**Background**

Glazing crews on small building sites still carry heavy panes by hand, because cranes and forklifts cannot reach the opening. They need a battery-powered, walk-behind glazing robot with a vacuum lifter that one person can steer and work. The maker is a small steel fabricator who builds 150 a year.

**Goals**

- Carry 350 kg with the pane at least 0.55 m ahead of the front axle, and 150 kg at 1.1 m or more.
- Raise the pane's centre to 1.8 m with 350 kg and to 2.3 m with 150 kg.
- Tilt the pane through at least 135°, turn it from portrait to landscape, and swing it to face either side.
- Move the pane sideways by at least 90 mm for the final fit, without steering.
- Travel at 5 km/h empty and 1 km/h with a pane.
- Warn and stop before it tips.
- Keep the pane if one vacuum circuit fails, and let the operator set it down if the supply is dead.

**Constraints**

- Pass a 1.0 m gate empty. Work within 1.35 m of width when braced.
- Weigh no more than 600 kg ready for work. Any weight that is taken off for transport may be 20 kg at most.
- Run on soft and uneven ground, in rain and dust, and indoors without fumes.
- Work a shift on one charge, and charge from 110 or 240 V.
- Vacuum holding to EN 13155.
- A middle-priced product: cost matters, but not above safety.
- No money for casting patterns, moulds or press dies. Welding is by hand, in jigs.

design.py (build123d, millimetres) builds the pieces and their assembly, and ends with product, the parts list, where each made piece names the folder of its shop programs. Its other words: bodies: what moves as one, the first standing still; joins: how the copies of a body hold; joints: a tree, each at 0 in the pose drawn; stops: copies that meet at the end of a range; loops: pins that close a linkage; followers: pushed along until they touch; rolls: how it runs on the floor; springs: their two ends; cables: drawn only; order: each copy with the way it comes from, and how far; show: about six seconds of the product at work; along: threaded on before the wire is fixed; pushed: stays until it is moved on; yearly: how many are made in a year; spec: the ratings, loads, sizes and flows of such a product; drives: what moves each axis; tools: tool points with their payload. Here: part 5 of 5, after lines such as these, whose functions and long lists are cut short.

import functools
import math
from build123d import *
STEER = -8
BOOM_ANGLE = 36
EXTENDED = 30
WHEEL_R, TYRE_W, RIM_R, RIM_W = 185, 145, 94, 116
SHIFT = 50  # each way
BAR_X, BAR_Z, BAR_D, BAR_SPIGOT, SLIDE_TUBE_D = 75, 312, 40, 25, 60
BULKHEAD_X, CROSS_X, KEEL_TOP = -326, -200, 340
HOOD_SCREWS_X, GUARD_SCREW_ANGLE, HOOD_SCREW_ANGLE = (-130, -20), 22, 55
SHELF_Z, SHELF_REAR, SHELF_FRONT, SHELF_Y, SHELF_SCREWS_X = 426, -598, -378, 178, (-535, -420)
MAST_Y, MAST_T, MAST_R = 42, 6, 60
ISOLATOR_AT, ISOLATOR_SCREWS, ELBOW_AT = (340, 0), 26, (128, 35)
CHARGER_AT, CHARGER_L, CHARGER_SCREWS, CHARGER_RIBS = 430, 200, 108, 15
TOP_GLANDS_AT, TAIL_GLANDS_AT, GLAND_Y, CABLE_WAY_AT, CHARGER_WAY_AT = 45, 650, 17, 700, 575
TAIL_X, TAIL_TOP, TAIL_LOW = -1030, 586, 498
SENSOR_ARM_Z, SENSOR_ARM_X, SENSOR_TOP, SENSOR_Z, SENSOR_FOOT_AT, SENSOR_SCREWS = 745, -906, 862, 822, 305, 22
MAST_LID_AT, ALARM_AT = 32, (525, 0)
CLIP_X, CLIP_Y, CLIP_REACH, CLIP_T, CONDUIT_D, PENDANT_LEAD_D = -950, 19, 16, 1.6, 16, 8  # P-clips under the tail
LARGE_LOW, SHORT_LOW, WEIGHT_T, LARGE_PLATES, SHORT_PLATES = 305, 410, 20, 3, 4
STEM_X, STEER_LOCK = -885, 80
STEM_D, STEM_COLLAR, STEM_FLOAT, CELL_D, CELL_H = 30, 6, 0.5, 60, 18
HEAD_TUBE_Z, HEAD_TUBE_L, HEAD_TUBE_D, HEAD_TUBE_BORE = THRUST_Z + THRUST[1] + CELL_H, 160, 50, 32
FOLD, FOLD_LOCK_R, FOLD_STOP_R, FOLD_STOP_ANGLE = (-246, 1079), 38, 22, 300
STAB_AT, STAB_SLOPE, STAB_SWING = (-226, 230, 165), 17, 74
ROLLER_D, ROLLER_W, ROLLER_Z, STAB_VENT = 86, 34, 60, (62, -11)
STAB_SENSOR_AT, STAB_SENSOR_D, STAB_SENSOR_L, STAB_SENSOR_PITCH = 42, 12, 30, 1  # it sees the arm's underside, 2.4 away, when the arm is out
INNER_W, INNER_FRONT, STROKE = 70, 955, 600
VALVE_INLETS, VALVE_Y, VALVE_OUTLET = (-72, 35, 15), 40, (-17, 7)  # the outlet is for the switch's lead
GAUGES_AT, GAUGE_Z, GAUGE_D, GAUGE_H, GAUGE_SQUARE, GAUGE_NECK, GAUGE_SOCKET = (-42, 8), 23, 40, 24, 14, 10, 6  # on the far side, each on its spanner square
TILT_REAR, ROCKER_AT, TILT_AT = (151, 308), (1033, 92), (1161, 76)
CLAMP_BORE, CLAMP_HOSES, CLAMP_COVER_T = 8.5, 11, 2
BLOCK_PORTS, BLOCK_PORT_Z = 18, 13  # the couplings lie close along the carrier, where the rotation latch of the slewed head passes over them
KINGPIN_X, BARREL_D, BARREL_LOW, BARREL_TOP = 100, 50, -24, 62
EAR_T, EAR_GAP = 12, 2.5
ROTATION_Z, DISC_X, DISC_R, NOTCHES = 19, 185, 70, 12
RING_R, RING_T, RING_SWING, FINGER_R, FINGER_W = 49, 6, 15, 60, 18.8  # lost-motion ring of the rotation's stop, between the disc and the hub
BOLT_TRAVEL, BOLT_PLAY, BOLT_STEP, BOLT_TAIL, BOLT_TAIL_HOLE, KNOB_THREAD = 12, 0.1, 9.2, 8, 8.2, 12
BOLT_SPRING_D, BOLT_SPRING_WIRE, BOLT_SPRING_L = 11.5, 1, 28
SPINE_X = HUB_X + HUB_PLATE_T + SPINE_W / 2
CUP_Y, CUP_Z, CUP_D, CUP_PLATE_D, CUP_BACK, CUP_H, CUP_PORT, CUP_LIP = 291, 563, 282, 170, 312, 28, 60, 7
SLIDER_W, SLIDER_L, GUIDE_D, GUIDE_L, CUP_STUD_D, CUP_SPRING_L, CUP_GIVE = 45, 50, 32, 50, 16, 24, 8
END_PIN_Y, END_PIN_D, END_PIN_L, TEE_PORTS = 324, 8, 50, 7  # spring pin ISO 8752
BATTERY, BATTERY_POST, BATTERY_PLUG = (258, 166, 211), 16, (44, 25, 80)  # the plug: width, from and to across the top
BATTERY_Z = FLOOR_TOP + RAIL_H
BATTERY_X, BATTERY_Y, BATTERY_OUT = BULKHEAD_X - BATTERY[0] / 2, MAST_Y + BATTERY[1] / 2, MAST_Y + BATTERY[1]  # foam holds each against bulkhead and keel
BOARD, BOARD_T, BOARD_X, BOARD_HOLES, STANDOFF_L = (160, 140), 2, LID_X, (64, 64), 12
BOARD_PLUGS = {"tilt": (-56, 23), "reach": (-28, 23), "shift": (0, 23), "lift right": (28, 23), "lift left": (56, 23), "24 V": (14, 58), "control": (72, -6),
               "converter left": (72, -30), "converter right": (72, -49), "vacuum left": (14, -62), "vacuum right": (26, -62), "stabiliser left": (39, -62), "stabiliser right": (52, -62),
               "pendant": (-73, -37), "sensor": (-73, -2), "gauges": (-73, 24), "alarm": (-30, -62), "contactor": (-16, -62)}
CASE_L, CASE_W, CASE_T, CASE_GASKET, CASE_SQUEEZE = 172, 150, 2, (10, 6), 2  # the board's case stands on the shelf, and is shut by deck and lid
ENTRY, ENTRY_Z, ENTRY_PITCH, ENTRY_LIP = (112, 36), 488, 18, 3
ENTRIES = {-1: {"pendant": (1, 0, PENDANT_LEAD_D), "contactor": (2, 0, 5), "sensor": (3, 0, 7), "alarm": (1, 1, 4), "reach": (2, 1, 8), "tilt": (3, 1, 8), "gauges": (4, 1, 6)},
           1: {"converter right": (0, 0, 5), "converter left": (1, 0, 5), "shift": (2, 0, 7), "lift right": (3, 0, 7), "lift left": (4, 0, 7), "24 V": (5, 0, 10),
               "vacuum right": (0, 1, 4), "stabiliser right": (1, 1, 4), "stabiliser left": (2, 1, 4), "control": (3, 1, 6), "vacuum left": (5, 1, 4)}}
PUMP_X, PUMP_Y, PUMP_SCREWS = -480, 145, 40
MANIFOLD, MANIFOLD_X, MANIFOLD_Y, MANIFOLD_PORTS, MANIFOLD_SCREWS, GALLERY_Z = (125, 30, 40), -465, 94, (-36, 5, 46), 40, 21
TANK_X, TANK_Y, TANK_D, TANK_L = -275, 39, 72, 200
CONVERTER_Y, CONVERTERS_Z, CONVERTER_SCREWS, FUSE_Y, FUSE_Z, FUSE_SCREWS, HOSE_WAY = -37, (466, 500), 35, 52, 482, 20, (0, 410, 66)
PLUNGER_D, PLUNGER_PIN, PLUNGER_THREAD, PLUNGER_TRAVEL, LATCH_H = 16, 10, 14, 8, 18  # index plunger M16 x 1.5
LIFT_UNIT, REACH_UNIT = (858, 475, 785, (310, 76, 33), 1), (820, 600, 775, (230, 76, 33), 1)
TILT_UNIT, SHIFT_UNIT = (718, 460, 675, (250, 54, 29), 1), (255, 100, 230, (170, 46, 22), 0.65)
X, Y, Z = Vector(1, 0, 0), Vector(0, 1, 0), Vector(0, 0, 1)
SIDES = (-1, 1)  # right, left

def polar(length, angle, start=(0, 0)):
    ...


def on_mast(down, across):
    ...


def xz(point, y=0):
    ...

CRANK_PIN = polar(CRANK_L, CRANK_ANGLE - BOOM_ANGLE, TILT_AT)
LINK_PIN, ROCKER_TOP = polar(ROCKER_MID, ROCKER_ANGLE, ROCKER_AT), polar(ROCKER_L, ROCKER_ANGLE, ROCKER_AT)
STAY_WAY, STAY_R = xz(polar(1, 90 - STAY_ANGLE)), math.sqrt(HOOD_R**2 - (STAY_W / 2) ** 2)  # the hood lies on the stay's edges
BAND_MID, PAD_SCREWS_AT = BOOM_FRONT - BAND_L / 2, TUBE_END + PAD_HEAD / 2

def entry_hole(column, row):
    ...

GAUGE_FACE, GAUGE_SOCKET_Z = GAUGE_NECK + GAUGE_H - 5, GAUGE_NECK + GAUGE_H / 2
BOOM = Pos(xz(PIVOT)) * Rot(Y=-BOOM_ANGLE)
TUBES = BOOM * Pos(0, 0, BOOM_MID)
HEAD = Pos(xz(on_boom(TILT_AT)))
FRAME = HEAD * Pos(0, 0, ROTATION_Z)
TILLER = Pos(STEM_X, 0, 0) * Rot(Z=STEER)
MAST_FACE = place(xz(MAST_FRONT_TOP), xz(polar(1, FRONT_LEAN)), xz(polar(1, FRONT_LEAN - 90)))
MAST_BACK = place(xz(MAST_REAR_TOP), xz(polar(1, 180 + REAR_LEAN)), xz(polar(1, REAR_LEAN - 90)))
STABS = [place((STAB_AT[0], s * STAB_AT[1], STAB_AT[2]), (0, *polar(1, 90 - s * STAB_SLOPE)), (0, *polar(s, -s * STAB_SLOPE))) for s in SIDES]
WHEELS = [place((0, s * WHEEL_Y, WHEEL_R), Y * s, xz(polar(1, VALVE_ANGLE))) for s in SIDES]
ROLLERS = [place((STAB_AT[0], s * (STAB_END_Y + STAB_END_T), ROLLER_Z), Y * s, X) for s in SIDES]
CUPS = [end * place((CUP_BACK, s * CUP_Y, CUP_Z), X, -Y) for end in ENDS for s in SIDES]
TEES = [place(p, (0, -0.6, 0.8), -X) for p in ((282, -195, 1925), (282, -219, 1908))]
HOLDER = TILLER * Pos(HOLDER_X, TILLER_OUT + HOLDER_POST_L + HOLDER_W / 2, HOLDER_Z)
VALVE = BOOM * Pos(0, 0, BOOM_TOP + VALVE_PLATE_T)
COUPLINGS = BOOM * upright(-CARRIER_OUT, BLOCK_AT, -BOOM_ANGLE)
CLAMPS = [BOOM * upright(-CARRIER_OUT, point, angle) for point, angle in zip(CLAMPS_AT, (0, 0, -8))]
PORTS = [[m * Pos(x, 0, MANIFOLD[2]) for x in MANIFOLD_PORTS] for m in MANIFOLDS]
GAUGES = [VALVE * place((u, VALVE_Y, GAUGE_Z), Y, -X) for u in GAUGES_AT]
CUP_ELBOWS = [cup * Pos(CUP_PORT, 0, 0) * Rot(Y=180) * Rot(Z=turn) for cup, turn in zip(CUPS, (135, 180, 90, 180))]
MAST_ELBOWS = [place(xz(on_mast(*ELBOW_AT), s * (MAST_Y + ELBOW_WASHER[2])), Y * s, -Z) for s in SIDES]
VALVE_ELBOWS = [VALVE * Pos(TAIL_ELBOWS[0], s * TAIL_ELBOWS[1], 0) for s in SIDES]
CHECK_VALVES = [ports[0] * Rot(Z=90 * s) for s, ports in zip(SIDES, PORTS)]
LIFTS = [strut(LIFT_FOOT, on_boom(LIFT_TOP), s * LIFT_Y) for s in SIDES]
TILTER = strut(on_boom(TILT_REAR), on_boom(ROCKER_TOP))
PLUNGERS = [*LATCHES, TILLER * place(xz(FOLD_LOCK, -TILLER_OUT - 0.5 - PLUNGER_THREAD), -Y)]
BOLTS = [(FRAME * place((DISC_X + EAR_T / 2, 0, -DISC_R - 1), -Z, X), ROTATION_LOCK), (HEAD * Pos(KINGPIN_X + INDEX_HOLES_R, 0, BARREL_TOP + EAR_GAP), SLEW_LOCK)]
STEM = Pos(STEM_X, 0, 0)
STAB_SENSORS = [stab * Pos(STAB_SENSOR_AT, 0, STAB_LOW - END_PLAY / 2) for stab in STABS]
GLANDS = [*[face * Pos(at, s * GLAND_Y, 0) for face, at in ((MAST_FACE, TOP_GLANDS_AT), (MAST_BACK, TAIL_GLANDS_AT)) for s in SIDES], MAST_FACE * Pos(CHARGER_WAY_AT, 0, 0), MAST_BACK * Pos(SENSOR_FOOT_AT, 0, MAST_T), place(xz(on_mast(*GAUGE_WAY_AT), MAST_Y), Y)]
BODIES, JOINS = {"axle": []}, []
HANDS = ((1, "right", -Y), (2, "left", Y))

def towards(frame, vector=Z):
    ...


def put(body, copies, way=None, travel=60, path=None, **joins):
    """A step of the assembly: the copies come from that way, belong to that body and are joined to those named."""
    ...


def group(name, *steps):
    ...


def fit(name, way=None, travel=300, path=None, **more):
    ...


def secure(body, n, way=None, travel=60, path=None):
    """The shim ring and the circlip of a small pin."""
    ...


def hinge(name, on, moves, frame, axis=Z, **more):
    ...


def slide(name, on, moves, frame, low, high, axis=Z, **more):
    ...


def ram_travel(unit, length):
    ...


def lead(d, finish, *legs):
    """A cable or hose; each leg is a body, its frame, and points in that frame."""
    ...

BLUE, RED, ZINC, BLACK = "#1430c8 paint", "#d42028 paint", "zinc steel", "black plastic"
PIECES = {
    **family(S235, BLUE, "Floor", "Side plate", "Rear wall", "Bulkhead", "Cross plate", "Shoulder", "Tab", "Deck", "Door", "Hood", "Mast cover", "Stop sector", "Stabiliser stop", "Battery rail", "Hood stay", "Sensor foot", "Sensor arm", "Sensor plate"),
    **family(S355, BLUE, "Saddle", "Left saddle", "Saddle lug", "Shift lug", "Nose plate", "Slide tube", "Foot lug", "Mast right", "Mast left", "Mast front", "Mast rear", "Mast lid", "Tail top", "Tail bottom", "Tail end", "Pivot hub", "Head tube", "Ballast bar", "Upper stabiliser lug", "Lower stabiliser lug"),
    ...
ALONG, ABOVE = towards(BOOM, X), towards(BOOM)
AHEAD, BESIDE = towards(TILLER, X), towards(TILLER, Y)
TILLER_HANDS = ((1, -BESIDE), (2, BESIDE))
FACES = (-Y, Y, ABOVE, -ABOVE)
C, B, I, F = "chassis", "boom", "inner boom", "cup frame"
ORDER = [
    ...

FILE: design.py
    group("tiller head",
          put("tiller head", "Right head cheek-1"),
          put("tiller head", "Neck strap-1", Z, weld="Right head cheek-1"),
          put("tiller head", "Left head cheek-1", BESIDE, 30, weld="Neck strap-1"),
          put("tiller head", "Tiller head-1 + Belly button-1 + Butterfly-1,2 + Side switch-1,2 + Horn button-1 + Key switch-1 + Battery lamp-1", -AHEAD),
          put("tiller head", "Key ring-1", linked="Key switch-1") | {"in_place": "threaded"},
          *[put("tiller head", f"Neck screw-{3 * n - 2}..{3 * n}", out) for n, out in TILLER_HANDS]),
    fit("tiller head", -AHEAD, 200),
    put("tiller head", "Fold washer-1", -BESIDE),
    put("tiller head", "Fold bolt-1", -BESIDE, 100),
    put("tiller head", "Fold nut-1", BESIDE),
    *[put("tiller head", f"Fold stop-{n}", out) for n, out in TILLER_HANDS],
    put("tiller head", "Plunger nut-1", -BESIDE),
    put(("tiller head", "fold lock"), "Plunger body-3 + Red plunger-1", -BESIDE),
    group("pendant holder", put("fork", "Pendant holder-1"), put("fork", "Holder floor-1", -Z, weld="Pendant holder-1")),
    fit("pendant holder", BESIDE, 100),
    put("fork", "Holder screw-1,2", BESIDE, 100),
    put("fork", "Pendant-1 + Pendant button-1..10 + Stop button-1", Z, 260),
    group("rear wheel",
          put("rear wheel", "Rear rim-1 + Rear tyre-1 + Rear valve-1"),
          put("fork", "Rear axle-1", BESIDE, 220),
          *[put("fork", f"Axle spacer-{n}", out) for n, out in TILLER_HANDS]),
    fit("rear wheel", -Z, 260),
    put("fork", "Axle keeper-1,2", -Z),
    put("fork", "Keeper screw-1..4", -Z),
    group("sensor bracket",
          put(C, "Sensor arm-1"),
          put(C, "Sensor foot-1", X, weld="Sensor arm-1"),
          put(C, "Sensor plate-1", -X, weld="Sensor arm-1")),
    fit("sensor bracket", -Y, 150),
    put(C, "Bracket screw-1,2", towards(MAST_BACK), 30),
    put(C, "Cable gland-6", towards(MAST_BACK), 20),
    put(C, "Tipping sensor-1", -Y, 120),
    put(C, "Sensor screw-1,2", -X, 30),
    # stabilisers
    *[step for (n, hand, out), stab in zip(HANDS, STABS) for arm in [f"{hand} stabiliser"] for step in (
        group(arm,
              put(arm, f"Stabiliser arm-{n}"),
              put(arm, f"Stabiliser sleeve-{n}", towards(stab), 80, weld=f"Stabiliser arm-{n}"),
              put(arm, f"Stabiliser latch-{n}", towards(stab), weld=f"Stabiliser arm-{n}"),
              put(arm, f"Stabiliser end-{n}", out, weld=f"Stabiliser arm-{n}"),
              put(arm, f"Roller stub-{n}", out, weld=f"Stabiliser end-{n}"),
              put(arm, f"Vent screw-{n}", towards(stab), 20)),
        fit(arm, towards(stab, X), 300),
        put(C, f"Stabiliser pin-{n}", towards(stab), 110),
        *secure(C, 10 + n, -towards(stab)),
        group(f"{hand} sensor", put(C, f"Stabiliser sensor-{n}"), put(C, f"Sensor nut-{n}", towards(stab), 30)),
        fit(f"{hand} sensor", -towards(stab), 30),
        put((arm, f"{hand} lock"), f"Plunger body-{n} + Plunger-{n}", towards(stab, X)),
        put(f"{hand} roller", f"Roller-{n}", out),
        put(arm, f"Roller washer-{n}", out),
        put(arm, f"Roller screw-{n}", out))],
    # electrics and vacuum
    put(C, "Converter-1,2 + Main fuse-1", -X, 60),
    put(C, "Bulkhead screw-1..6", X, 40),
    group("shelf",
          put(C, "Shelf-1"),
          put(C, "Case side-1,2", Z, weld="Shelf-1"),
          *[put(C, f"Case end-{n}", Z, 100, weld="Shelf-1 + Case side-1 + Case side-2") for n in (1, 2)],
          put(C, "Standoff-1..4 + Shelf nut-1..4", -Z, press="Shelf-1"),
          put(C, "Battery nut-1..4", -Z),
          put(C, "Battery screw-1..4", -Z),
          put(C, "Relay board-1", Z, 100),
          put(C, "Board screw-1..4", Z, 100),
          put(C, "Rear cable entry-1", -X, 20),
          put(C, "Front cable entry-1", X, 20),
          put(C, "Vacuum pump-1,2 + Manifold-1,2", Z, 100),
          put(C, "Gear screw-1..8", -Z),
          put(C, "Vacuum filter-1,2", -X),
          put(C, "Vacuum switch-1,2 + Check valve-1,2 + Manifold fitting-1,2", Z)),
    fit("shelf", Z, 200),
    put(C, "Shelf screw-1..4", Z, 140),
    put(C, "Traction controller-1 + Contactor-1", -Y, 120),
    put(C, "Controller screw-1..4", -Y, 120),
    group("mast cover", put(C, "Mast cover-1"), put(C, "Isolator nut-1,2", Y, press="Mast cover-1")),
    fit("mast cover", -Y, 60),
    put(C, "Cover screw-1..6", -Y),
    put(C, "Isolator-1 + Isolator key-1", -Y),
    put(C, "Isolator screw-1,2", -Y),
    put(C, "Vacuum alarm-1", Y, 25),
    group("deck", put(C, "Deck-1"), put(C, "Lid nut-1..4", -Z, press="Deck-1"), put(C, "Case gasket-1", -Z, glue="Deck-1"), put(C, "Lid gasket-1", Z, glue="Deck-1")),
    fit("deck", Z, 40),
    put(C, "Deck screw-1..4", Z),
    put(C, "Lid spacer-1..4", Z),
    put(C, "Lid-1", Z),
    put(C, "Lid screw-1..4", Z),
    put(C, "Cable gland-5", towards(MAST_FACE), 20),
    put(C, "Charger-1", towards(MAST_FACE), 100),
    put(C, "Charger screw-1,2", towards(MAST_FACE), 80),
    *[step for n, hand, out in HANDS for step in (
        put(C, f"Elbow washer-{n}", out),
        put(C, f"Mast elbow-{n}", out),
        put(C, f"Wall foam-{n}", X, 30, glue=f"Rear wall-{n}"),
        put(C, f"Battery-{n}", out, 250, rests=f"Battery rail-{2 * n - 1} + Battery rail-{2 * n}"),
        group(f"{hand} door",
              put(C, f"Door-{n}"),
              put(C, f"Hinge nut-{4 * n - 3}..{4 * n}", -out, press=f"Door-{n}"),
              put(C, f"Battery buffer-{n}", -out),
              put(C, f"Door foam-{n}", -out, glue=f"Battery buffer-{n}"),
              put(C, f"Buffer screw-{3 * n - 2}..{3 * n}", out)),
        fit(f"{hand} door", out, 30),
        put(C, f"Door screw-{4 * n - 3}..{4 * n}", out, 30),
        put(C, f"Door hinge-{2 * n - 1},{2 * n}", out),
        put(C, f"Hinge screw-{8 * n - 7}..{8 * n}", out),
        put((*[f"{hand} lift case"] * 3, f"{hand} lift rod"), f"Lift motor-{n} + Lift tube-{n} + Lift cap-{n} + Lift rod-{n}", Z, 450),
        put(C, f"Foot pin-{n}", -out, 80),
        put(C, f"Foot keeper-{n}", path=[Z * 170, -out * 65, Z * 300]),
        put(C, f"Foot screw-{2 * n - 1},{2 * n}", -out, 20))],
    put(C, "Vacuum tank-1,2", Z + X / 10, 400),
    put(C, "Tank screw-1,2", -Z),
    put(C, "Tank fitting-1,2", Z),
    put(C, "Hood-1", X + Z, 200),
    put(C, "Hood screw-1,2", xz(polar(1, 90 - HOOD_SCREW_ANGLE))),
    put(C, "Stay screw-1,2", STAY_WAY),
    put(C, "Right mudguard-1 + Left mudguard-1", Z),
    put(C, "Mudguard screw-1,2,4,5", Z),
    put(C, "Mudguard screw-3,6", xz(polar(1, 90 - GUARD_SCREW_ANGLE))),
    *[step for n, _, out in HANDS for step in (
        *[put(C, f"{weight} weight-{n + 2 * k}", out, 250, rests="Ballast bar-1 + Ballast bar-2") for weight, count in (("Short", SHORT_PLATES), ("Large", LARGE_PLATES)) for k in range(count)],
        put(C, f"Ballast collar-{n},{n + 2}", out),
        put(C, f"Linch pin-{n} + Linch ring-{n}", Z),
        put(C, f"Linch pin-{n + 2} + Linch ring-{n + 2}", Z))],
    # booms
    group("outer boom",
          put(B, "Outer boom-1"),
          put(B, "Boom cap-1", -ALONG, weld="Outer boom-1"),
          *[put(B, f"Boom band-{n}", way, weld="Outer boom-1") for n, way in ((1, -Y - ABOVE), (2, Y + ABOVE))],
          *[put(B, f"Boom cheek-{n}", out, weld="Outer boom-1") for n, _, out in HANDS],
          put(B, "Lift web-1,2", ABOVE, 120, weld="Outer boom-1"),
          *[put(B, f"Lift lug-{n}", -ABOVE, weld="Lift web-1 + Lift web-2") for n in (2, 1, 3, 4)],
          put(B, "Lift strap-1,2", ABOVE, weld="Lift web-1 + Lift web-2")),
    fit("outer boom", towards(LIFTS[0][0]), 300),
    group("main pin", put(B, "Main pin-1"), put(B, "Pin flag-1", Y, weld="Main pin-1")),
    fit("main pin", Y, 140),
    put(B, "Flag screw-1", Y),
    *[step for n, _, out in HANDS for step in (
        put(B, f"Lift pin-{n}", out, 90),
        *secure(B, n, path=[-out * 10, -ABOVE * 150]))],
    group("inner tube", put(I, "Inner boom-1"), *[put(I, f"Packer-{n}", out, weld="Inner boom-1") for n, _, out in HANDS]),
    group("inner boom",
          fit("inner tube"),
          put(I, "Nose web-1", ALONG, weld="Inner boom-1"),
          put(I, "Right carrier-1", -Y, weld="Packer-1 + Nose web-1"),
          put(I, "Left carrier-1", Y, weld="Packer-2 + Nose web-1"),
          put(I, "Carrier floor-1", ABOVE, 140, weld="Right carrier-1 + Left carrier-1"),
          put(I, "Carrier end-1", -ALONG, weld="Right carrier-1 + Left carrier-1"),
          *[put(I, f"Rear shim-{n + 1}", out, 30) for n, out in enumerate(FACES)],
          *[put(I, f"Rear pad-{n + 1}", out, 30, press="Inner boom-1") for n, out in enumerate(FACES)]),
    fit("inner boom", ALONG, 1000),
    *[step for n, out in enumerate(FACES) for step in (
        group(f"front pad {n + 1}", put(B, f"Front pad-{n + 1}"), put(B, f"Front shim-{n + 1}", out)),
        fit(f"front pad {n + 1}", path=[ALONG * 65, out * 22]),
        put(B, f"Pad screw-{2 * n + 1},{2 * n + 2}", out, 20))],
    put(B, "Stop screw-1", Y),
    put((B, B, B, I), "Reach motor-1 + Reach tube-1 + Reach cap-1 + Reach rod-1", -ABOVE, 120),
    put(B, "Eye spacer-1,2", -ABOVE, 80),
    put(B, "Cheek pin-1", -Y, 130),
    put(B, "Small shim-13", Y, 20),
    *secure(B, 10, Y, 20),
    put(I, "Eye spacer-3,4", -ABOVE, 80),
    put(I, "Nose pin-1", -Y, 130),
    *secure(I, 3, Y),
    put(B, "Valve plate-1", ABOVE),
    put(B, "Release valve-1 + Valve knob-1", ABOVE),
    put(B, "Valve screw-1,2 + Valve elbow-1,2", ABOVE, 80),
    put(B, "Valve fitting-1,2", ALONG, 30),
    put(B, "Vacuum gauge-1,2 + Gauge dial-1,2", Y),
    put(I, "Hose clamp-1..3 + Coupling block-1", -Y),
    put(I, "Clamp cover-1..3", -Y),
    put(I, "Clamp screw-1..3 + Block screw-1,2", -Y),
    put(I, "Block fitting-1,2", -X, 30),
    put(I, "Quick coupling-1,2", X, 30),
    # tilt linkage and head
    group("rocker",
          put("rocker", "Wide hub-1"),
          *[put("rocker", f"Rocker plate-{n}", out, weld="Wide hub-1") for n, _, out in HANDS],
          put("rocker", "Rocker web-1", -X, weld="Rocker plate-1 + Rocker plate-2"),
          *[put("rocker", f"Small bush-{n}", out, press="Wide hub-1") for n, _, out in HANDS]),
    fit("rocker", Z, 200),
    put(I, "Nose pin-2", -Y, 130),
    *secure(I, 4, Y),
    group("bracket",
          put("bracket", "Bracket front-1"),
          put("bracket", "Kingpin barrel-1", X, weld="Bracket front-1"),
          put("bracket", "Index plate-1", Z, weld="Kingpin barrel-1 + Bracket front-1"),
          *[put("bracket", f"Bracket side-{n}", out, weld="Bracket front-1") for n, _, out in HANDS],
          put("bracket", "Wide hub-2", Y, 100, weld="Bracket side-1 + Bracket side-2"),
          *[put("bracket", f"Small bush-{n + 2}", out, press="Wide hub-2") for n, _, out in HANDS],
          *[put("bracket", f"Large bush-{n}", way, press="Kingpin barrel-1") for n, way in ((3, -Z), (4, Z))]),
    group("upper ear", put("yoke", "Upper ear-1"), put("yoke", "Slew latch-1", Z, weld="Upper ear-1")),
    group("yoke",
          put("yoke", "Rotation disc-1"),
          put("yoke", "Spindle-1", -X, 160, weld="Rotation disc-1"),
          put("yoke", "Rotation peg-1", X, weld="Rotation disc-1"),
          fit("upper ear", -X, 60),
          put("yoke", "Lower ear-1", -X, weld="Rotation disc-1"),
          put("yoke", "Bolt spring-2", -Z),
          put("slew lock", "Slew bolt-1", path=[-Z * 72, -Y * 60]),
          put("slew lock", "Ball knob-2", Z),
          put("stop ring", "Stop ring-1", X, 140)),
    group("head",
          fit("yoke"),
          fit("bracket", -X, 150, aside={name: Z * BOLT_TRAVEL for name in ("Slew bolt-1", "Ball knob-2")}),
          put("yoke", "Kingpin-1", Z, 150),
          put("yoke", "Large shim-1", -Z),
          put("yoke", "Large circlip-1", -Z)),
    fit("head", X, 200),
    put(I, "Nose pin-3", -Y, 130),
    *secure(I, 5, Y),
    group("link",
          put("link", "Link plate-1"),
          put("link", "Link hub-1,2", Y, 80, weld="Link plate-1"),
          put("link", "Link plate-2", Y, weld="Link hub-1 + Link hub-2"),
          *[put("link", f"Small bush-{n + 4},{n + 6}", out, press="Link hub-1,2") for n, _, out in HANDS]),
    fit("link", X + Z, 200),
    put((*["tilt case"] * 3, "tilt rod"), "Tilt motor-1 + Tilt tube-1 + Tilt cap-1 + Tilt rod-1", ABOVE, 200),
    put(I, "Eye spacer-5,6", ABOVE, 80),
    put(I, "Nose pin-4", -Y, 130),
    *secure(I, 6, Y),
    put(("rocker", "bracket", "rocker"), "Lever pin-1..3", -Y, 110),
    *secure(("rocker", "bracket", "rocker"), "7..9", Y),
    # cup frame
    group("spine",
          put(F, "Rotation hub-1"),
          put(F, "Hub plate-1", -X, weld="Rotation hub-1"),
          put(F, "Rotation peg-2", -X, weld="Hub plate-1"),
          put(F, "Spine-1,2", X, weld="Hub plate-1"),
          put(F, "Hub strap-1", X, weld="Rotation hub-1 + Spine-1 + Spine-2"),
          put(F, "Rotation latch-1", -X, weld="Spine-2"),
          put(F, "Bolt spring-1", Z, 120),
          put("rotation lock", "Rotation bolt-1", Z, 160),
          put("rotation lock", "Ball knob-1", -Z),
          put(F, "Grease plug-1", -X),
          put(F, "Bearing cup-1", -X, press="Rotation hub-1"),
          put(F, "Bearing cup-2", X, press="Rotation hub-1"),
          put("yoke", "Bearing cone-1", -X),
          put(F, "Hub seal-1", -X, press="Rotation hub-1"),
          put(F, "Grease nipple-2", Y, 20)),
    fit("spine", X, 200),
    put("yoke", "Bearing cone-2", X, 80),
    put("yoke", "Bearing washer-1", X),
    put("yoke", "Bearing nut-2", X),
    put(F, "Hub cap-1", X, press="Rotation hub-1"),
    *[step for n, way, side in ((1, Z, Y), (2, -Z, -Y)) for step in (
        group(f"crossbar {n}",
              put(F, f"Spine sleeve-{n}"),
              put(F, f"Crossbar-{n}", X, weld=f"Spine sleeve-{n}"),
              put(F, f"Lever boss-{n + 4}", side, weld=f"Spine sleeve-{n}")),
        fit(f"crossbar {n}", way, 160),
        put(F, f"Sleeve bolt-{n}", -side, 80),
        put(F, f"Sleeve nut-{n}", side),
        put(F, f"Clamp lever-{n + 4}", side))],
    *[step for n, up, out in ((1, Z, -Y), (2, Z, Y), (3, -Z, Y), (4, -Z, -Y)) for step in (
        group(f"slider {n}",
              put(F, f"Cup slider-{n}"),
              put(F, f"Stud guide-{n}", up, weld=f"Cup slider-{n}"),
              put(F, f"Lever boss-{n}", -X, weld=f"Cup slider-{n}")),
        fit(f"slider {n}", out, 100),
        put(F, f"Clamp lever-{n}", -X),
        group(f"suction plate {n}",
              put(f"cup {n}", f"Cup plate-{n} + Cup seal-{n}"),
              put(f"cup {n}", f"Cup stud-{n}", -X),
              put(f"cup {n}", f"Cup elbow-{n} + Cup coupling-{n}", -X),
              put(F, f"Cup spring-{n}", -X, 120)),
        fit(f"suction plate {n}", X, 150),
        put(f"cup {n}", f"Cup nut-{n}", -X))],
    put(F, "End pin-1,2", Z, press="Crossbar-1"),
    put(F, "End pin-3,4", -Z, press="Crossbar-2"),
    put(F, "Y piece-1,2", -Y),
]
JOINS += [["Upper ear-1", "Rotation disc-1", "weld"], ["Mast right-1", "Floor-1", "weld"], ["Mast left-1", "Floor-1", "weld"], ["Mast right-1", "Rear wall-1", "weld"], ["Mast left-1", "Rear wall-2", "weld"], ["Pendant-1", "Holder floor-1", "rests"]]
JOINS += [[f"Cup seal-{n}", f"Cup plate-{n}", "glue"] for n in range(1, 5)]  # vulcanised on by the cups' maker
JOINS += [[f"Gauge dial-{n}", f"Vacuum gauge-{n}", "glue"] for n in (1, 2)]
JOINS += [[f"Linch pin-{n}", f"Ballast bar-{(n + 1) // 2}", "rests"] for n in range(1, 5)]

WORLD = Location()
GREY, SKY = "black rubber", "#1c8fe0 plastic"


def mast(*points):
    """A leg inside the mast, from (down, across, y)."""
    return (C, WORLD, *[xz(on_mast(s, a), y) for s, a, y in points])


def deck(*points):
    return (C, WORLD, *points)


def out_of_mast(y, lane, top):
    """From the board's case through the mast's window and up one of its lanes."""
    return mast((647, 68, y), (632, 51, y), (590, lane, y), (top, lane, y))

def plug(name, end=False):
    """The first or the last leg of a lead that is plugged into the relay board: from its socket through its grommet in the case."""
    side = next(side for side, leads in ENTRIES.items() if name in leads)
    y, z = entry_hole(*ENTRIES[side][name][:2])
    socket, wall = Vector(BOARD_X, 0, SHELF_Z + STANDOFF_L) + Vector(BOARD_PLUGS[name]), Vector(BOARD_X + side * (CASE_L - CASE_T) / 2, y, ENTRY_Z + z)
    return deck(*[socket + Z * 10, socket + Z * 26, *[wall + X * side * run for run in (-14, -4, 4, 9)]][::-1 if end else 1])


def to_nose(y, z):
    """Through the bulkhead's grommet."""
    return deck((BULKHEAD_X - 5, y, z), (BULKHEAD_X + 25, y, z))


def fuse_lead(y, end=False):
    """From a terminal under the fuse block."""
    return deck(*[(BULKHEAD_X - 18, y, FUSE_Z - z) for z in (17, 30)][::-1 if end else 1])


def battery_lead(s, pole, end=False):
    """From the plug of the right or left battery, at its rear (-1) or front (1) pole."""
    return deck(*[(BATTERY_X + pole * 11, s * (BATTERY_Y + BATTERY_PLUG[1] - y), BATTERY_Z + BATTERY[2] - 8) for y in (0, 25)][::-1 if end else 1])


def through_clip(s, d):
    """Under the tail, past the head tube, to the mast's gland."""
    y, z = s * (CLIP_Y + CLIP_REACH), TAIL_LOW - MAST_T - d / 2 - 2.3
    return deck((CLIP_X - 28, y, z - 4), (CLIP_X - 8, y, z), (CLIP_X + 12, y, z), (STEM_X, y + s, z), (-840, y, z - 16))


def boom_hose(s, finish):
    """From the hand valve through the slack loop beside the boom and the three clamps to the coupling block."""
    y, lane = s * 22, 74 - 6 * s
    clamps = [(I, clamp, (-16, s * CLAMP_HOSES, 8), (16, s * CLAMP_HOSES, 8)) for clamp in CLAMPS]
    return lead(8, finish, (B, VALVE, (48, y, 28), (70, y + 8, 25), (115, lane - 22, 17), (175, lane, 20), (400, lane, 32), (445, lane, 58)),
                (I, BOOM, (400, lane, 268 + 6 * s), (150, lane, 270 + 6 * s), (75, 25, 268 + 8 * s), (85, -42, 255 + 10 * s)), *clamps[:2],
                (I, BOOM, (760, -59, 251 + 11 * s)), clamps[2], (I, COUPLINGS, (-110, s * 14 - 4, 16), (-50, s * BLOCK_PORTS, BLOCK_PORT_Z), (-33, s * BLOCK_PORTS, BLOCK_PORT_Z)))


def tee_leg(n, port, end=False):
    """At a Y piece: port -1 takes the supply, 1 the upper cup, 0 the lower."""
    way = 1 if port else -1
    return (F, TEES[n], *[(port * TEE_PORTS, 0, way * 8), (port * TEE_PORTS, 0, way * 30)][::-1 if end else 1])


def elbow_end(n):
    return (f"cup {n + 1}", CUP_ELBOWS[n], (36, 0, 15), (24, 0, 15))


# Rails, from two 12 V 80 Ah batteries in series: 100 A fuse, then the isolator, which cuts everything but the charger (20 A fuse).
# Behind the isolator: 15 A fuse to the relay board, and there a fuse each for the pendant (2 A), for limiter, stabiliser sensors, gauges and alarm (2 A), and for each vacuum circuit
# (5 A: switch, relay, 12 V converter, pump), so that a stop or a crushed pendant lead leaves the vacuum and its alarm live.
# Behind the contactor: the traction controller (90 A: axle motor and brake), and a 50 A fuse to the relay board, with a fuse for each actuator (15, 15, 15, 15 and 5 A).
# Each actuator has its driver, end switches and load brake inside; the driver starts it softly and cuts off at 1.1 times the rated force, the tilt's at 6 kN when it pushes.
# The two lift drivers keep step, and stop together. Without current, a hexagon key on each motor's end winds the load down.
# Inputs: key, throttle, belly button and horn go to the traction controller. The pendant's buttons signal to the drivers; its stop button breaks their feed at once,
# and has the controller ramp down at 0.3 m/s2 (loaded) before the contactor drops, 1 s later, and the brake with it.
# The load moment limiter (the tipping sensor) reads the rear wheel's load from the cell on the stem, the boom's angle from the left lift actuator, the hand valve's
# position, both stabiliser sensors and its own inclinometer. Each of its outputs is dead when a lead is broken, and dead means stop or slowest:
# - 5 km/h only with the hand valve at release, the boom level or lower, and under 4 degrees of side lean, from ground or corner; otherwise 1 km/h, and 0.4 km/h under 150 kg
#   on the rear wheel, where even an unramped stop has half the energy that tipping takes.
# - Its set point rises with the boom, from 45 kg level to 120 kg at 55 degrees. Under it, forward travel, reaching out, both tilts and, with the boom above level, lowering stop.
#   Drawing in, reversing, lowering below level and raising above level, which all shorten the reach, stay free. The pendant's tenth button, held, sounds the buzzer
#   and frees lowering and tilting down to 35 kg, which sets 395 kg down. All these are loads on the floor: wheel, fork and tiller, 25 kg, stand under the cell, and are added to its reading.
# - With a pane, the boom goes above 15 degrees, and the machine travels with it there, only with both stabilisers out; over 3 degrees of side lean, raising and reaching out stop too.
# Each vacuum switch runs its pump from -0.75 to -0.82 bar. With the hand valve at hold, the boom rises only while both gauges,
# which read the cups, show -0.7 bar; short of that, or without supply, the alarm sounds from its own cell.
# Air, for each pair of cups: cup, Y piece, coupling block, gauge, hand valve, filter, manifold (with tank and switch), check valve, pump.
GAUGE_JOINT = (B, VALVE, (-14, 72, -50))
TILLER_LOOP = (("tiller head", TILLER, (-302, 0, 1070)), ("fork", TILLER, (-272, 0, 1050), (-228, 0, 1000), (-205, 0, 850), (-168, 0, 735), (-184, 0, 695), (-204, 0, 668)),
               deck((-1096, 6, 636), (-1099, -8, 560), (-1102, -24, 475), (-1102, -28, 445), (-1088, -32, 411), (-1054, -35, 397), (-1020, -35, 411), (-1006, -35, 440), (-997, -35, 462)))  # hangs under the tail, between the ballast, with slack for full lock
CABLES = [
    lead(9, GREY, battery_lead(-1, -1), deck((-480, -60, 402), (-486, 0, 404), (-480, 60, 402)), battery_lead(1, -1, True)),  # battery link
    lead(9, "red rubber", battery_lead(1, 1), deck((-409, 94, 398), (-389, 60, 406), (-354, 59, 424)), fuse_lead(58, True)),  # plus to the fuse
    lead(9, "red rubber", fuse_lead(45), deck((-354, 47, 423), (-386, 28, 392), (-450, -10, 374), (-555, -12, 387)), mast((674, 48, -18), (600, 10, -26), (420, 0, -26), (358, 0, -26))),  # fuse to isolator
    lead(9, "red rubber", mast((345, -17, -26), (375, -45, -20), (420, -50, 0), (440, -23, 8))),  # isolator to contactor
    lead(9, "red rubber", mast((404, 12, 18), (333, 12, 18))),  # contactor to controller
    lead(9, GREY, battery_lead(-1, 1), deck((-452, -70, 413), (-500, -15, 415), (-556, 4, 400)), mast((690, 36, 4), (600, -20, 0), (470, -38, -18), (385, -32, 12), (333, -22, 18))),  # minus
    lead(13, GREY, mast((333, 27, 12), (400, 36, 12), (560, 30, 14), (690, 44, 17)), deck((-555, 17, 396), (-490, 14, 388), (-420, 5, 394), (-323, 0, 394), (-250, 0, 402), (-150, 30, 368), (0, 70, 362), (110, 100, 350)), ("axle", WORLD, (135, 110, 300), (115, 115, 239))),  # axle motor and brake
    lead(7, GREY, battery_lead(-1, 1), deck((-409, -86, 397), (-419, -10, 412), (-396, 54, 417), (-362, 74, 420)), fuse_lead(70, True)),  # minus to the fuse block's bar
    lead(5, "red rubber", mast((350, 17, -26), (450, 34, -12), (590, 16, -8), (690, 32, -24)), deck((-560, -22, 412), (-500, -24, 392), (-430, -22, 392), (-385, 18, 416), (-356, 28, 438)), fuse_lead(23, True)),  # isolator to the 15 A fuse
    lead(7, "red rubber", mast((440, 23, 12), (452, 34, 6), (544, 0, 0), (673, 24, -14), (690, 58, -2)), deck((-562, 8, 416), (-490, 42, 416), (-384, 16, 406), (-360, 29, 424)), fuse_lead(33, True)),  # contactor to the 50 A fuse
    lead(10, GREY, deck((-356, 47, 479)), plug("24 V", True)),  # 50 A fuse and minus to the board
    lead(6, GREY, deck((-356, 23, 493), (-365, 21, 495)), plug("control", True)),  # 15 A fuse to the board
    *[lead(5, GREY, plug(f"converter {hand}"), deck((-352, y, z))) for hand, y, z in (("right", -50, 474), ("left", -38, 490))],  # board to converters
    lead(7, GREY, plug("shift"), deck((-363, -5, 462), (-356, -6, 426)), to_nose(-3, 412), deck((-210, -25, 400), (-172, -70, 280), (-168, -100, 200), (-145, -92, 180), (-135, -60, 179))),  # shift; an actuator's lead has power and signal cores
    *[lead(7, GREY, plug(f"lift {hand}"), deck((-365, y, 473), (-353, y - 10, 433)), to_nose(y - 14, 423), deck((-278, s * 50, 480), (-280, s * 72, 560)), (f"{hand} lift case", case, (45, -s * 32, 415), (72, -s * 14, 375), (76, -s * 11, 310))) for s, y, (_, hand, _), (case, _, _) in zip(SIDES, (9, 27), HANDS, LIFTS)],  # lift
    *[lead(4, GREY, plug(f"stabiliser {hand}"), deck((-367, y - 10, 486), (-358, y - 3, 450)), to_nose(y, 432), deck((-250, y - 4, 424), (-200, y - 2, 350), (-183, s * 14, 200), (-196, s * 40, 164), (-224, s * 120, 140), (-226, s * 160, 124)),
           (C, sensor, (-50, 0, 2 - STAB_SENSOR_L), (-24, 0, 4 - STAB_SENSOR_L), (-10, 0, 4 - STAB_SENSOR_L))) for s, y, (_, hand, _), sensor in zip(SIDES, (-14, -7), HANDS, STAB_SENSORS)],  # stabiliser sensors
    lead(8, GREY, plug("reach"), out_of_mast(-8, 42, 130), (C, MAST_FACE, (62, -GLAND_Y + 2, -45), (TOP_GLANDS_AT, -GLAND_Y, -10), (TOP_GLANDS_AT, -GLAND_Y, 20), (TOP_GLANDS_AT, -GLAND_Y, 34), (85, -20, 75), (95, -20, 125)), (B, BOOM, (185, -20, -95), (224, -12, -55))),  # reach
    lead(8, GREY, plug("tilt"), out_of_mast(3, 42, 130), (C, MAST_FACE, (62, GLAND_Y - 2, -45), (TOP_GLANDS_AT, GLAND_Y, -10), (TOP_GLANDS_AT, GLAND_Y, 20), (TOP_GLANDS_AT, GLAND_Y, 34), (70, 30, 90)),
         (B, BOOM, (130, 68, -45), (150, 82, 60), (200, 90, 180), (300, 94, 212), (560, 94, 215), (605, 94, 255)), (I, BOOM, (560, 85, 300), (330, 60, 305)), ("tilt case", TILTER[0], (5, 45, 110), (20, 29, 70))),  # tilt
    lead(10, GREY, *TILLER_LOOP, through_clip(-1, CONDUIT_D),
         (C, GLANDS[3], (0, 0, 45), (0, 0, 22), (0, 0, -6), (-6, 0, -28)), mast((600, -36, -22), (480, -48, -26), (300, -48, -24), (255, -46, 0), (225, -42, 12))),  # tiller head
    lead(CONDUIT_D, GREY, *TILLER_LOOP, through_clip(-1, CONDUIT_D)[:5]),  # its conduit
    lead(PENDANT_LEAD_D, GREY, ("fork", HOLDER, (0, 0, -25), (0, 0, -110), (-50, -45, -205)), deck((-1118, 66, 650), (-1098, 46, 500), (-1085, 38, 420), (-1040, 35, 415), (-1005, 35, 460)), through_clip(1, PENDANT_LEAD_D),
         (C, GLANDS[2], (0, 0, 45), (0, 0, 22), (0, 0, -10)), deck((-640, 14, 458), (-596, -14, 474)), plug("pendant", True)),
    lead(7, GREY, deck((-880, 0, 815), (-866, 0, 805), (-864, 0, 786)), (C, MAST_BACK, (SENSOR_FOOT_AT, 0, 32), (SENSOR_FOOT_AT, 0, 14), (SENSOR_FOOT_AT, 0, -8)), mast((340, -52, 8), (366, -42, 12), (356, -28, 20), (333, -26, 20))),  # limiter, with its speed limits and forward inhibit, to the traction controller
    lead(7, GREY, mast((333, -31, 27), (380, -40, 26), (480, -50, 20), (620, 0, 9), (664, 60, 5)), plug("sensor", True)),  # and on to the board, with the stop signal
    lead(5, GREY, (C, STEM, *[(CELL_D / 2 + x, 0, HEAD_TUBE_Z - CELL_H / 2) for x in (0, 25)]), deck((-792, 30, 448), (-774, 50, 510), (-778, 48, 600), (-812, 46, 730), (-860, 42, 786), (-890, 27, 804))),  # load cell
    lead(6, GREY, (B, VALVE, *[xz(VALVE_OUTLET, VALVE_Y + y) for y in (8, 14)], (-16, 68, -14)), GAUGE_JOINT, (B, VALVE, (20, 90, -140)), deck((-806, 104, 1030)), (C, GLANDS[6], (0, 0, 48), (0, 0, 20), (0, 0, -8)),
         mast((150, 10, 14), (260, 50, 13), (370, 52, 14), (480, 54, 15), (590, 54, 16), (632, 52, 15), (646, 68, 18)), plug("gauges", True)),  # the hand valve's switch, and the gauges
    *[lead(4, GREY, (B, gauge, *[(0, -GAUGE_D / 2 - GAUGE_SOCKET - run, GAUGE_SOCKET_Z) for run in (0, 10)]), GAUGE_JOINT) for gauge in GAUGES],  # each gauge's contact, to a moulded joint in that lead
    lead(4, GREY, plug("alarm"), mast((652, 66, -19), (590, 12, 4), (545, 2, 20), (*ALARM_AT, 34))),  # alarm
    lead(5, GREY, mast((456, -12, 22), (552, -8, 26), (628, 20, 12), (652, 62, -6)), plug("contactor", True)),  # contactor coil
    lead(7, GREY, (C, MAST_FACE, (CHARGER_AT + CHARGER_L / 2, 22, 46), (562, 10, 50), (CHARGER_WAY_AT, 0, 26), (CHARGER_WAY_AT, 0, 4), (CHARGER_WAY_AT + 4, 0, -14), (640, -2, -40), (730, -2, -30)), deck((-550, 0, 384), (-458, 26, 368), (-404, 26, 382), (-384, 48, 399), (-368, 80, 408), (-348, 84, 430)), fuse_lead(81, True)),  # charger
    lead(5, GREY, deck((-352, -76, 470), (-376, -88, 474), (-388, -108, 474), (-420, -113, 476), (-470, -113, 482), (-484, -119, 468))),  # converters to pumps
    lead(5, GREY, deck((-352, 4, 509), (-365, 24, 510), (-364, 60, 509), (-376, 88, 500), (-392, 110, 482), (-424, 113, 482), (-458, 109, 474), (-484, 119, 468))),
    *[cable for s, hand, finish, ports, check, elbow, tail in zip(SIDES, ("right", "left"), (BLACK, SKY), PORTS, CHECK_VALVES, MAST_ELBOWS, VALVE_ELBOWS) for cable in (
        lead(4, GREY, (C, ports[1], (13, 0, 43), (28, -s * 6, 43)), deck((-396, s * 81, 508), (-374, s * 70, 504), (-372, s * 53, 498)), plug(f"vacuum {hand}", True)),  # vacuum switch
        lead(8, finish, deck((-478, s * PUMP_Y, 505), (-494, s * 140, 501)), (C, check, (32, 0, 24), (20, 0, 22))),  # pump to check valve
        lead(8, finish, (C, ports[2], (0, 0, 18), (6, 0, 33)), deck((-397, s * 90, 509), (-374, s * 76, 494), (-374, s * 56, 452), (-362, s * 32, 412), (-345, s * 21, 406), (-319, s * 19, 416), (-292, s * 28, 418), (TANK_X, s * TANK_Y, 393))),  # tank
        lead(8, finish, deck((-566, s * MANIFOLD_Y, 464), (-567, s * 82, 470), (-569, s * 52, 464), (-579, s * 25, 463)), mast((656, 48, s * 20), (590, 45, s * 25), (220, 44, s * 22), (150, 38, s * 12), (*ELBOW_AT, s * 36))),  # filter to the mast's elbow
        lead(8, finish, (C, elbow, (24, 0, 15), (60, 0, 16)), deck((-805, s * 64, 878), (-885, s * 68, 862), (-958, s * 66, 935)), (B, tail, (0, 0, -110), (0, 0, -8))),  # loop at the lift joint
        lead(8, finish, (B, tail, (24, 0, 15), (28, 0, 15)), (B, VALVE, *[(VALVE_INLETS[0], s * (VALVE_INLETS[1] + y), VALVE_INLETS[2]) for y in (4, 0)])),
        boom_hose(s, finish))],
    lead(8, SKY, (I, COUPLINGS, (71, BLOCK_PORTS, BLOCK_PORT_Z), (88, BLOCK_PORTS, BLOCK_PORT_Z + 3), (135, 22, 62)), (F, WORLD, (200, -245, 1990), (260, -268, 2010)), tee_leg(0, -1, True)),  # to the Y pieces
    lead(8, BLACK, (I, COUPLINGS, (71, -BLOCK_PORTS, BLOCK_PORT_Z), (88, -BLOCK_PORTS, BLOCK_PORT_Z + 3), (135, 0, 62)), (F, WORLD, (190, -252, 2002), (254, -290, 2010)), tee_leg(1, -1, True)),
    lead(8, SKY, tee_leg(0, 1), (F, WORLD, (296, -295, 2100), (325, -412, 2187), (345, -452, 2288), (355, -416, 2362)), elbow_end(0)),  # diagonal cups share a circuit
    lead(8, BLACK, tee_leg(1, 1), (F, WORLD, (276, -272, 1990), (280, -295, 2080), (290, -270, 2181), (338, -156, 2312), (371, -70, 2372), (372, 5, 2410), (366, 110, 2425)), elbow_end(1)),
    lead(8, SKY, tee_leg(0, 0), (F, WORLD, (280, -104, 1797), (320, -45, 1742), (335, 141, 1690), (345, 303, 1663), (352, 366, 1560), (357, 362, 1406)), elbow_end(2)),
    lead(8, BLACK, tee_leg(1, 0), (F, WORLD, (280, -108, 1765), (300, -98, 1588), (354, -122, 1456), (371, -152, 1365), (371, -168, 1316)), elbow_end(3)),
]

LOCKS = (("right lock", "right stabiliser", "Plunger-1"), ("left lock", "left stabiliser", "Plunger-2"), ("fold lock", "tiller head", "Red plunger-1"))
BOLT_LOCKS = [(*names, *bolt) for names, bolt in zip((("Rotation", "rotation lock", F), ("Slew", "slew lock", "yoke")), BOLTS)]
LIFT_RANGE = [-25 - BOOM_ANGLE, 55 - BOOM_ANGLE]


def boom_pin(point):
    return BOOM * Pos(xz(point))


product = {
    "name": "Walk-behind glazing robot, 350 kg",
    "yearly": 150,
    "pieces": PIECES,
    "bodies": BODIES,
    "joins": JOINS,
    "joints": [
        *[hinge(f"{hand} wheel", "axle", f"{hand} wheel", Pos(wheel.position), Y) for (_, hand, _), wheel in zip(HANDS, WHEELS)],
        slide("shift", "axle", C, Pos(BAR_X, 0, BAR_Z), -SHIFT, SHIFT, Y),
        hinge("steering", C, "fork", TILLER * Pos(0, 0, HEAD_TUBE_Z + HEAD_TUBE_L / 2), range=[-STEER_LOCK - STEER, STEER_LOCK - STEER], holds_by="hand"),
        hinge("rear wheel", "fork", "rear wheel", TILLER * Pos(0, 0, WHEEL_R), Y),
        hinge("fold", "fork", "tiller head", TILLER * Pos(xz(FOLD)), Y, range=[0, 90], after={"fold lock": PLUNGER_TRAVEL}, holds_by=["Red plunger-1", "Tiller side-1"]),
        *[joint for (n, hand, out), stab, roller, (case, _, length) in zip(HANDS, STABS, ROLLERS, LIFTS) for joint in (
            hinge(f"{hand} stabiliser", C, f"{hand} stabiliser", stab, Z * out.Y, range=[0, STAB_SWING], after={f"{hand} lock": PLUNGER_TRAVEL}, holds_by=[f"Plunger-{n}", f"Upper stabiliser lug-{n}"]),
            hinge(f"{hand} roller", f"{hand} stabiliser", f"{hand} roller", roller * Pos(0, 0, ROLLER_W / 2)),
            hinge(f"{hand} lift case", C, f"{hand} lift case", Pos(case.position), Y),
            slide(f"{hand} lift rod", f"{hand} lift case", f"{hand} lift rod", case * Pos(0, 0, LIFT_UNIT[2]), *ram_travel(LIFT_UNIT, length)))],
        hinge("lift", C, B, BOOM, -Y, range=LIFT_RANGE),
        slide("extension", B, I, TUBES * Pos(BAND_MID, 0, 0), -EXTENDED, STROKE - EXTENDED, X),
        # the actuator's third switch stops it at -64, short of the reach tube; a pendant button, held, frees the rest for a frame that is turned a quarter
        hinge("tilt", I, "bracket", HEAD, -Y, range=[-90, 90]),
        hinge("rocker", I, "rocker", boom_pin(ROCKER_AT), Y),
        hinge("link", "rocker", "link", boom_pin(LINK_PIN), Y),
        hinge("tilt case", I, "tilt case", boom_pin(TILT_REAR), Y),
        slide("tilt rod", "tilt case", "tilt rod", TILTER[0] * Pos(0, 0, TILT_UNIT[2]), *ram_travel(TILT_UNIT, TILTER[2])),
        hinge("slew", "bracket", "yoke", FRAME * Pos(KINGPIN_X, 0, 0), range=[-90, 90], after={"slew lock": BOLT_TRAVEL}, holds_by=["Slew bolt-1", "Index plate-1"]),
        hinge("rotation", "yoke", F, FRAME * Pos(SPINE_X, 0, 0), X, range=[-180, 180], after={"rotation lock": BOLT_TRAVEL}, holds_by=["Rotation bolt-1", "Rotation disc-1"]),
        hinge("stop ring", "yoke", "stop ring", FRAME * Pos(DISC_X + EAR_T + RING_T / 2, 0, 0), X, range=[-RING_SWING, RING_SWING]),
        *[slide(joint, on, joint, frame, 0, BOLT_TRAVEL) for _, joint, on, frame, _ in BOLT_LOCKS],
        *[slide(f"cup {n + 1}", F, f"cup {n + 1}", cup * Pos(0, 0, -CUP_SPRING_L - GUIDE_L / 2), -CUP_GIVE, 0) for n, cup in enumerate(CUPS)],
        *[slide(lock, on, lock, frame, 0, PLUNGER_TRAVEL, holds_by=[pin, f"Plunger body-{n + 1}"]) for n, ((lock, on, pin), frame) in enumerate(zip(LOCKS, PLUNGERS))],
    ],
    "loops": [
        *[{"between": [f"{hand} lift rod", B], "at": ram.position, "axis": Y} for (_, hand, _), (_, ram, _) in zip(HANDS, LIFTS)],
        {"between": ["link", "bracket"], "at": boom_pin(CRANK_PIN).position, "axis": Y},
        {"between": ["tilt rod", "rocker"], "at": boom_pin(ROCKER_TOP).position, "axis": Y},
    ],
    "followers": [{"joint": "stop ring", "between": ["Stop ring-1", "Rotation peg-2"], "pushed": True}],
    "springs": [
        *[{"copy": f"Cup spring-{n + 1}", "from": [F, (cup * Pos(0, 0, -CUP_SPRING_L)).position], "to": [f"cup {n + 1}", cup.position]} for n, cup in enumerate(CUPS)],
        *[{"copy": f"Bolt spring-{n + 1}", "from": [on, (frame * Pos(0, 0, lock[3])).position], "to": [joint, (frame * Pos(0, 0, lock[3] - BOLT_SPRING_L)).position]} for n, (_, joint, on, frame, lock) in enumerate(BOLT_LOCKS)],
    ],
    "stops": [
        *[{"joint": "shift", "at": s * SHIFT, "between": ["Shift rod-1", "Shift tube-1"]} for s in SIDES],
        *[{"joint": "steering", "at": s * STEER_LOCK - STEER, "between": ["Steering stop-1", "Stop sector-1"]} for s in SIDES],
        *[{"joint": "extension", "at": at - EXTENDED, "between": ["Reach rod-1", "Reach tube-1"]} for at in (0, STROKE)],
        *[{"joint": "rotation", "at": s * 180, "between": ["Stop ring-1", "Rotation peg-1"]} for s in SIDES],
        *[{"joint": "stop ring", "at": s * RING_SWING, "between": ["Stop ring-1", "Rotation peg-1"]} for s in SIDES],
        *[{"joint": joint, "at": at, "between": [stop, f"{name} latch-1"]} for n, (name, joint, *_) in enumerate(BOLT_LOCKS) for at, stop in ((0, f"Ball knob-{n + 1}"), (BOLT_TRAVEL, f"{name} bolt-1"))],
    ],
    # Wheels: 800 W through 25:1. One motor drives both through the differential, which also lets the chassis yaw about the rear wheel as it shifts; listed as two drives
    # Lift: two actuators of 12 kN on a lever of 378 with the boom level, 233 at the top. Tilt: 15 kN on a lever of 131 or more with the pane upright; tilted down the lever shrinks to 79, and 350 kg ask 12.6 kN at worst.
    "drives": [
        *[{"joint": f"{hand} wheel", "by": ["Transaxle-1", f"Half shaft-{n}"], "rated": 52, "peak": 190, "speed": 430, "brake": True} for n, hand, _ in HANDS],
        {"joint": "shift", "by": ["Shift motor-1", "Shift rod-1"], "rated": 3000, "peak": 3600, "speed": 8, "brake": True},
        {"joint": "lift", "by": ["Lift motor-1", "Lift rod-1"], "rated": 9000, "peak": 10000, "speed": 1.8, "brake": True},
        {"joint": "extension", "by": ["Reach motor-1", "Reach rod-1"], "rated": 12000, "peak": 13200, "speed": 12, "brake": True},
        {"joint": "tilt", "by": ["Tilt motor-1", "Tilt rod-1"], "rated": 1950, "peak": 2150, "speed": 3.6, "brake": True},
    ],
    # At the alarm's -0.7 bar the four cups hold 7.8 kN along the pane, 2.3 times its weight, and either pair alone 3.9 kN, enough to set it down.
    # On site, where EN 13155 asks twice the weight of each circuit, a pane of over 195 kg, or any wet one, must be secured with a sling as well.
    "tools": [{"on": "Rotation hub-1", "at": (FRAME * Pos(CUP_BACK + CUP_H, 0, 0)).position, "payload_kg": 350}],
    "rolls": {"along": X, "wheels": [["right wheel", "Front tyre-1"], ["left wheel", "Front tyre-2"], ["rear wheel", "Rear tyre-1"]]},
    "cables": CABLES,
    "order": ORDER,
    "show": [
        {"move": {"lift": -36, "tilt": 36}, "seconds": 1.4},
        {"move": {"roll": 400, "lift": -10, "tilt": 10}, "seconds": 1.2},
        {"move": {"rotation lock": BOLT_TRAVEL, "slew lock": BOLT_TRAVEL}, "seconds": 0.2},
        {"move": {"rotation": 90, "slew": 25, "extension": 200}, "seconds": 1.2},
        {"move": {"slew": 0, "lift": 15, "tilt": -15, "extension": 550, "shift": 45}, "seconds": 1.4},
        {"move": {"rotation lock": 0, "slew lock": 0}, "seconds": 0.2},
        {"move": {"tilt": 75, "shift": -45}, "seconds": 1.2},
    ],
    "spec": {"grams": 535000, "volts": 24, "size": [None, 1199, None],
             "flows": [{"of": "air", "bar": 0.8, "in": (COUPLINGS * Pos(-28, s * BLOCK_PORTS, BLOCK_PORT_Z)).position, "out": (COUPLINGS * Pos(66, s * BLOCK_PORTS, BLOCK_PORT_Z)).position, "bore": 6} for s in SIDES]},
}
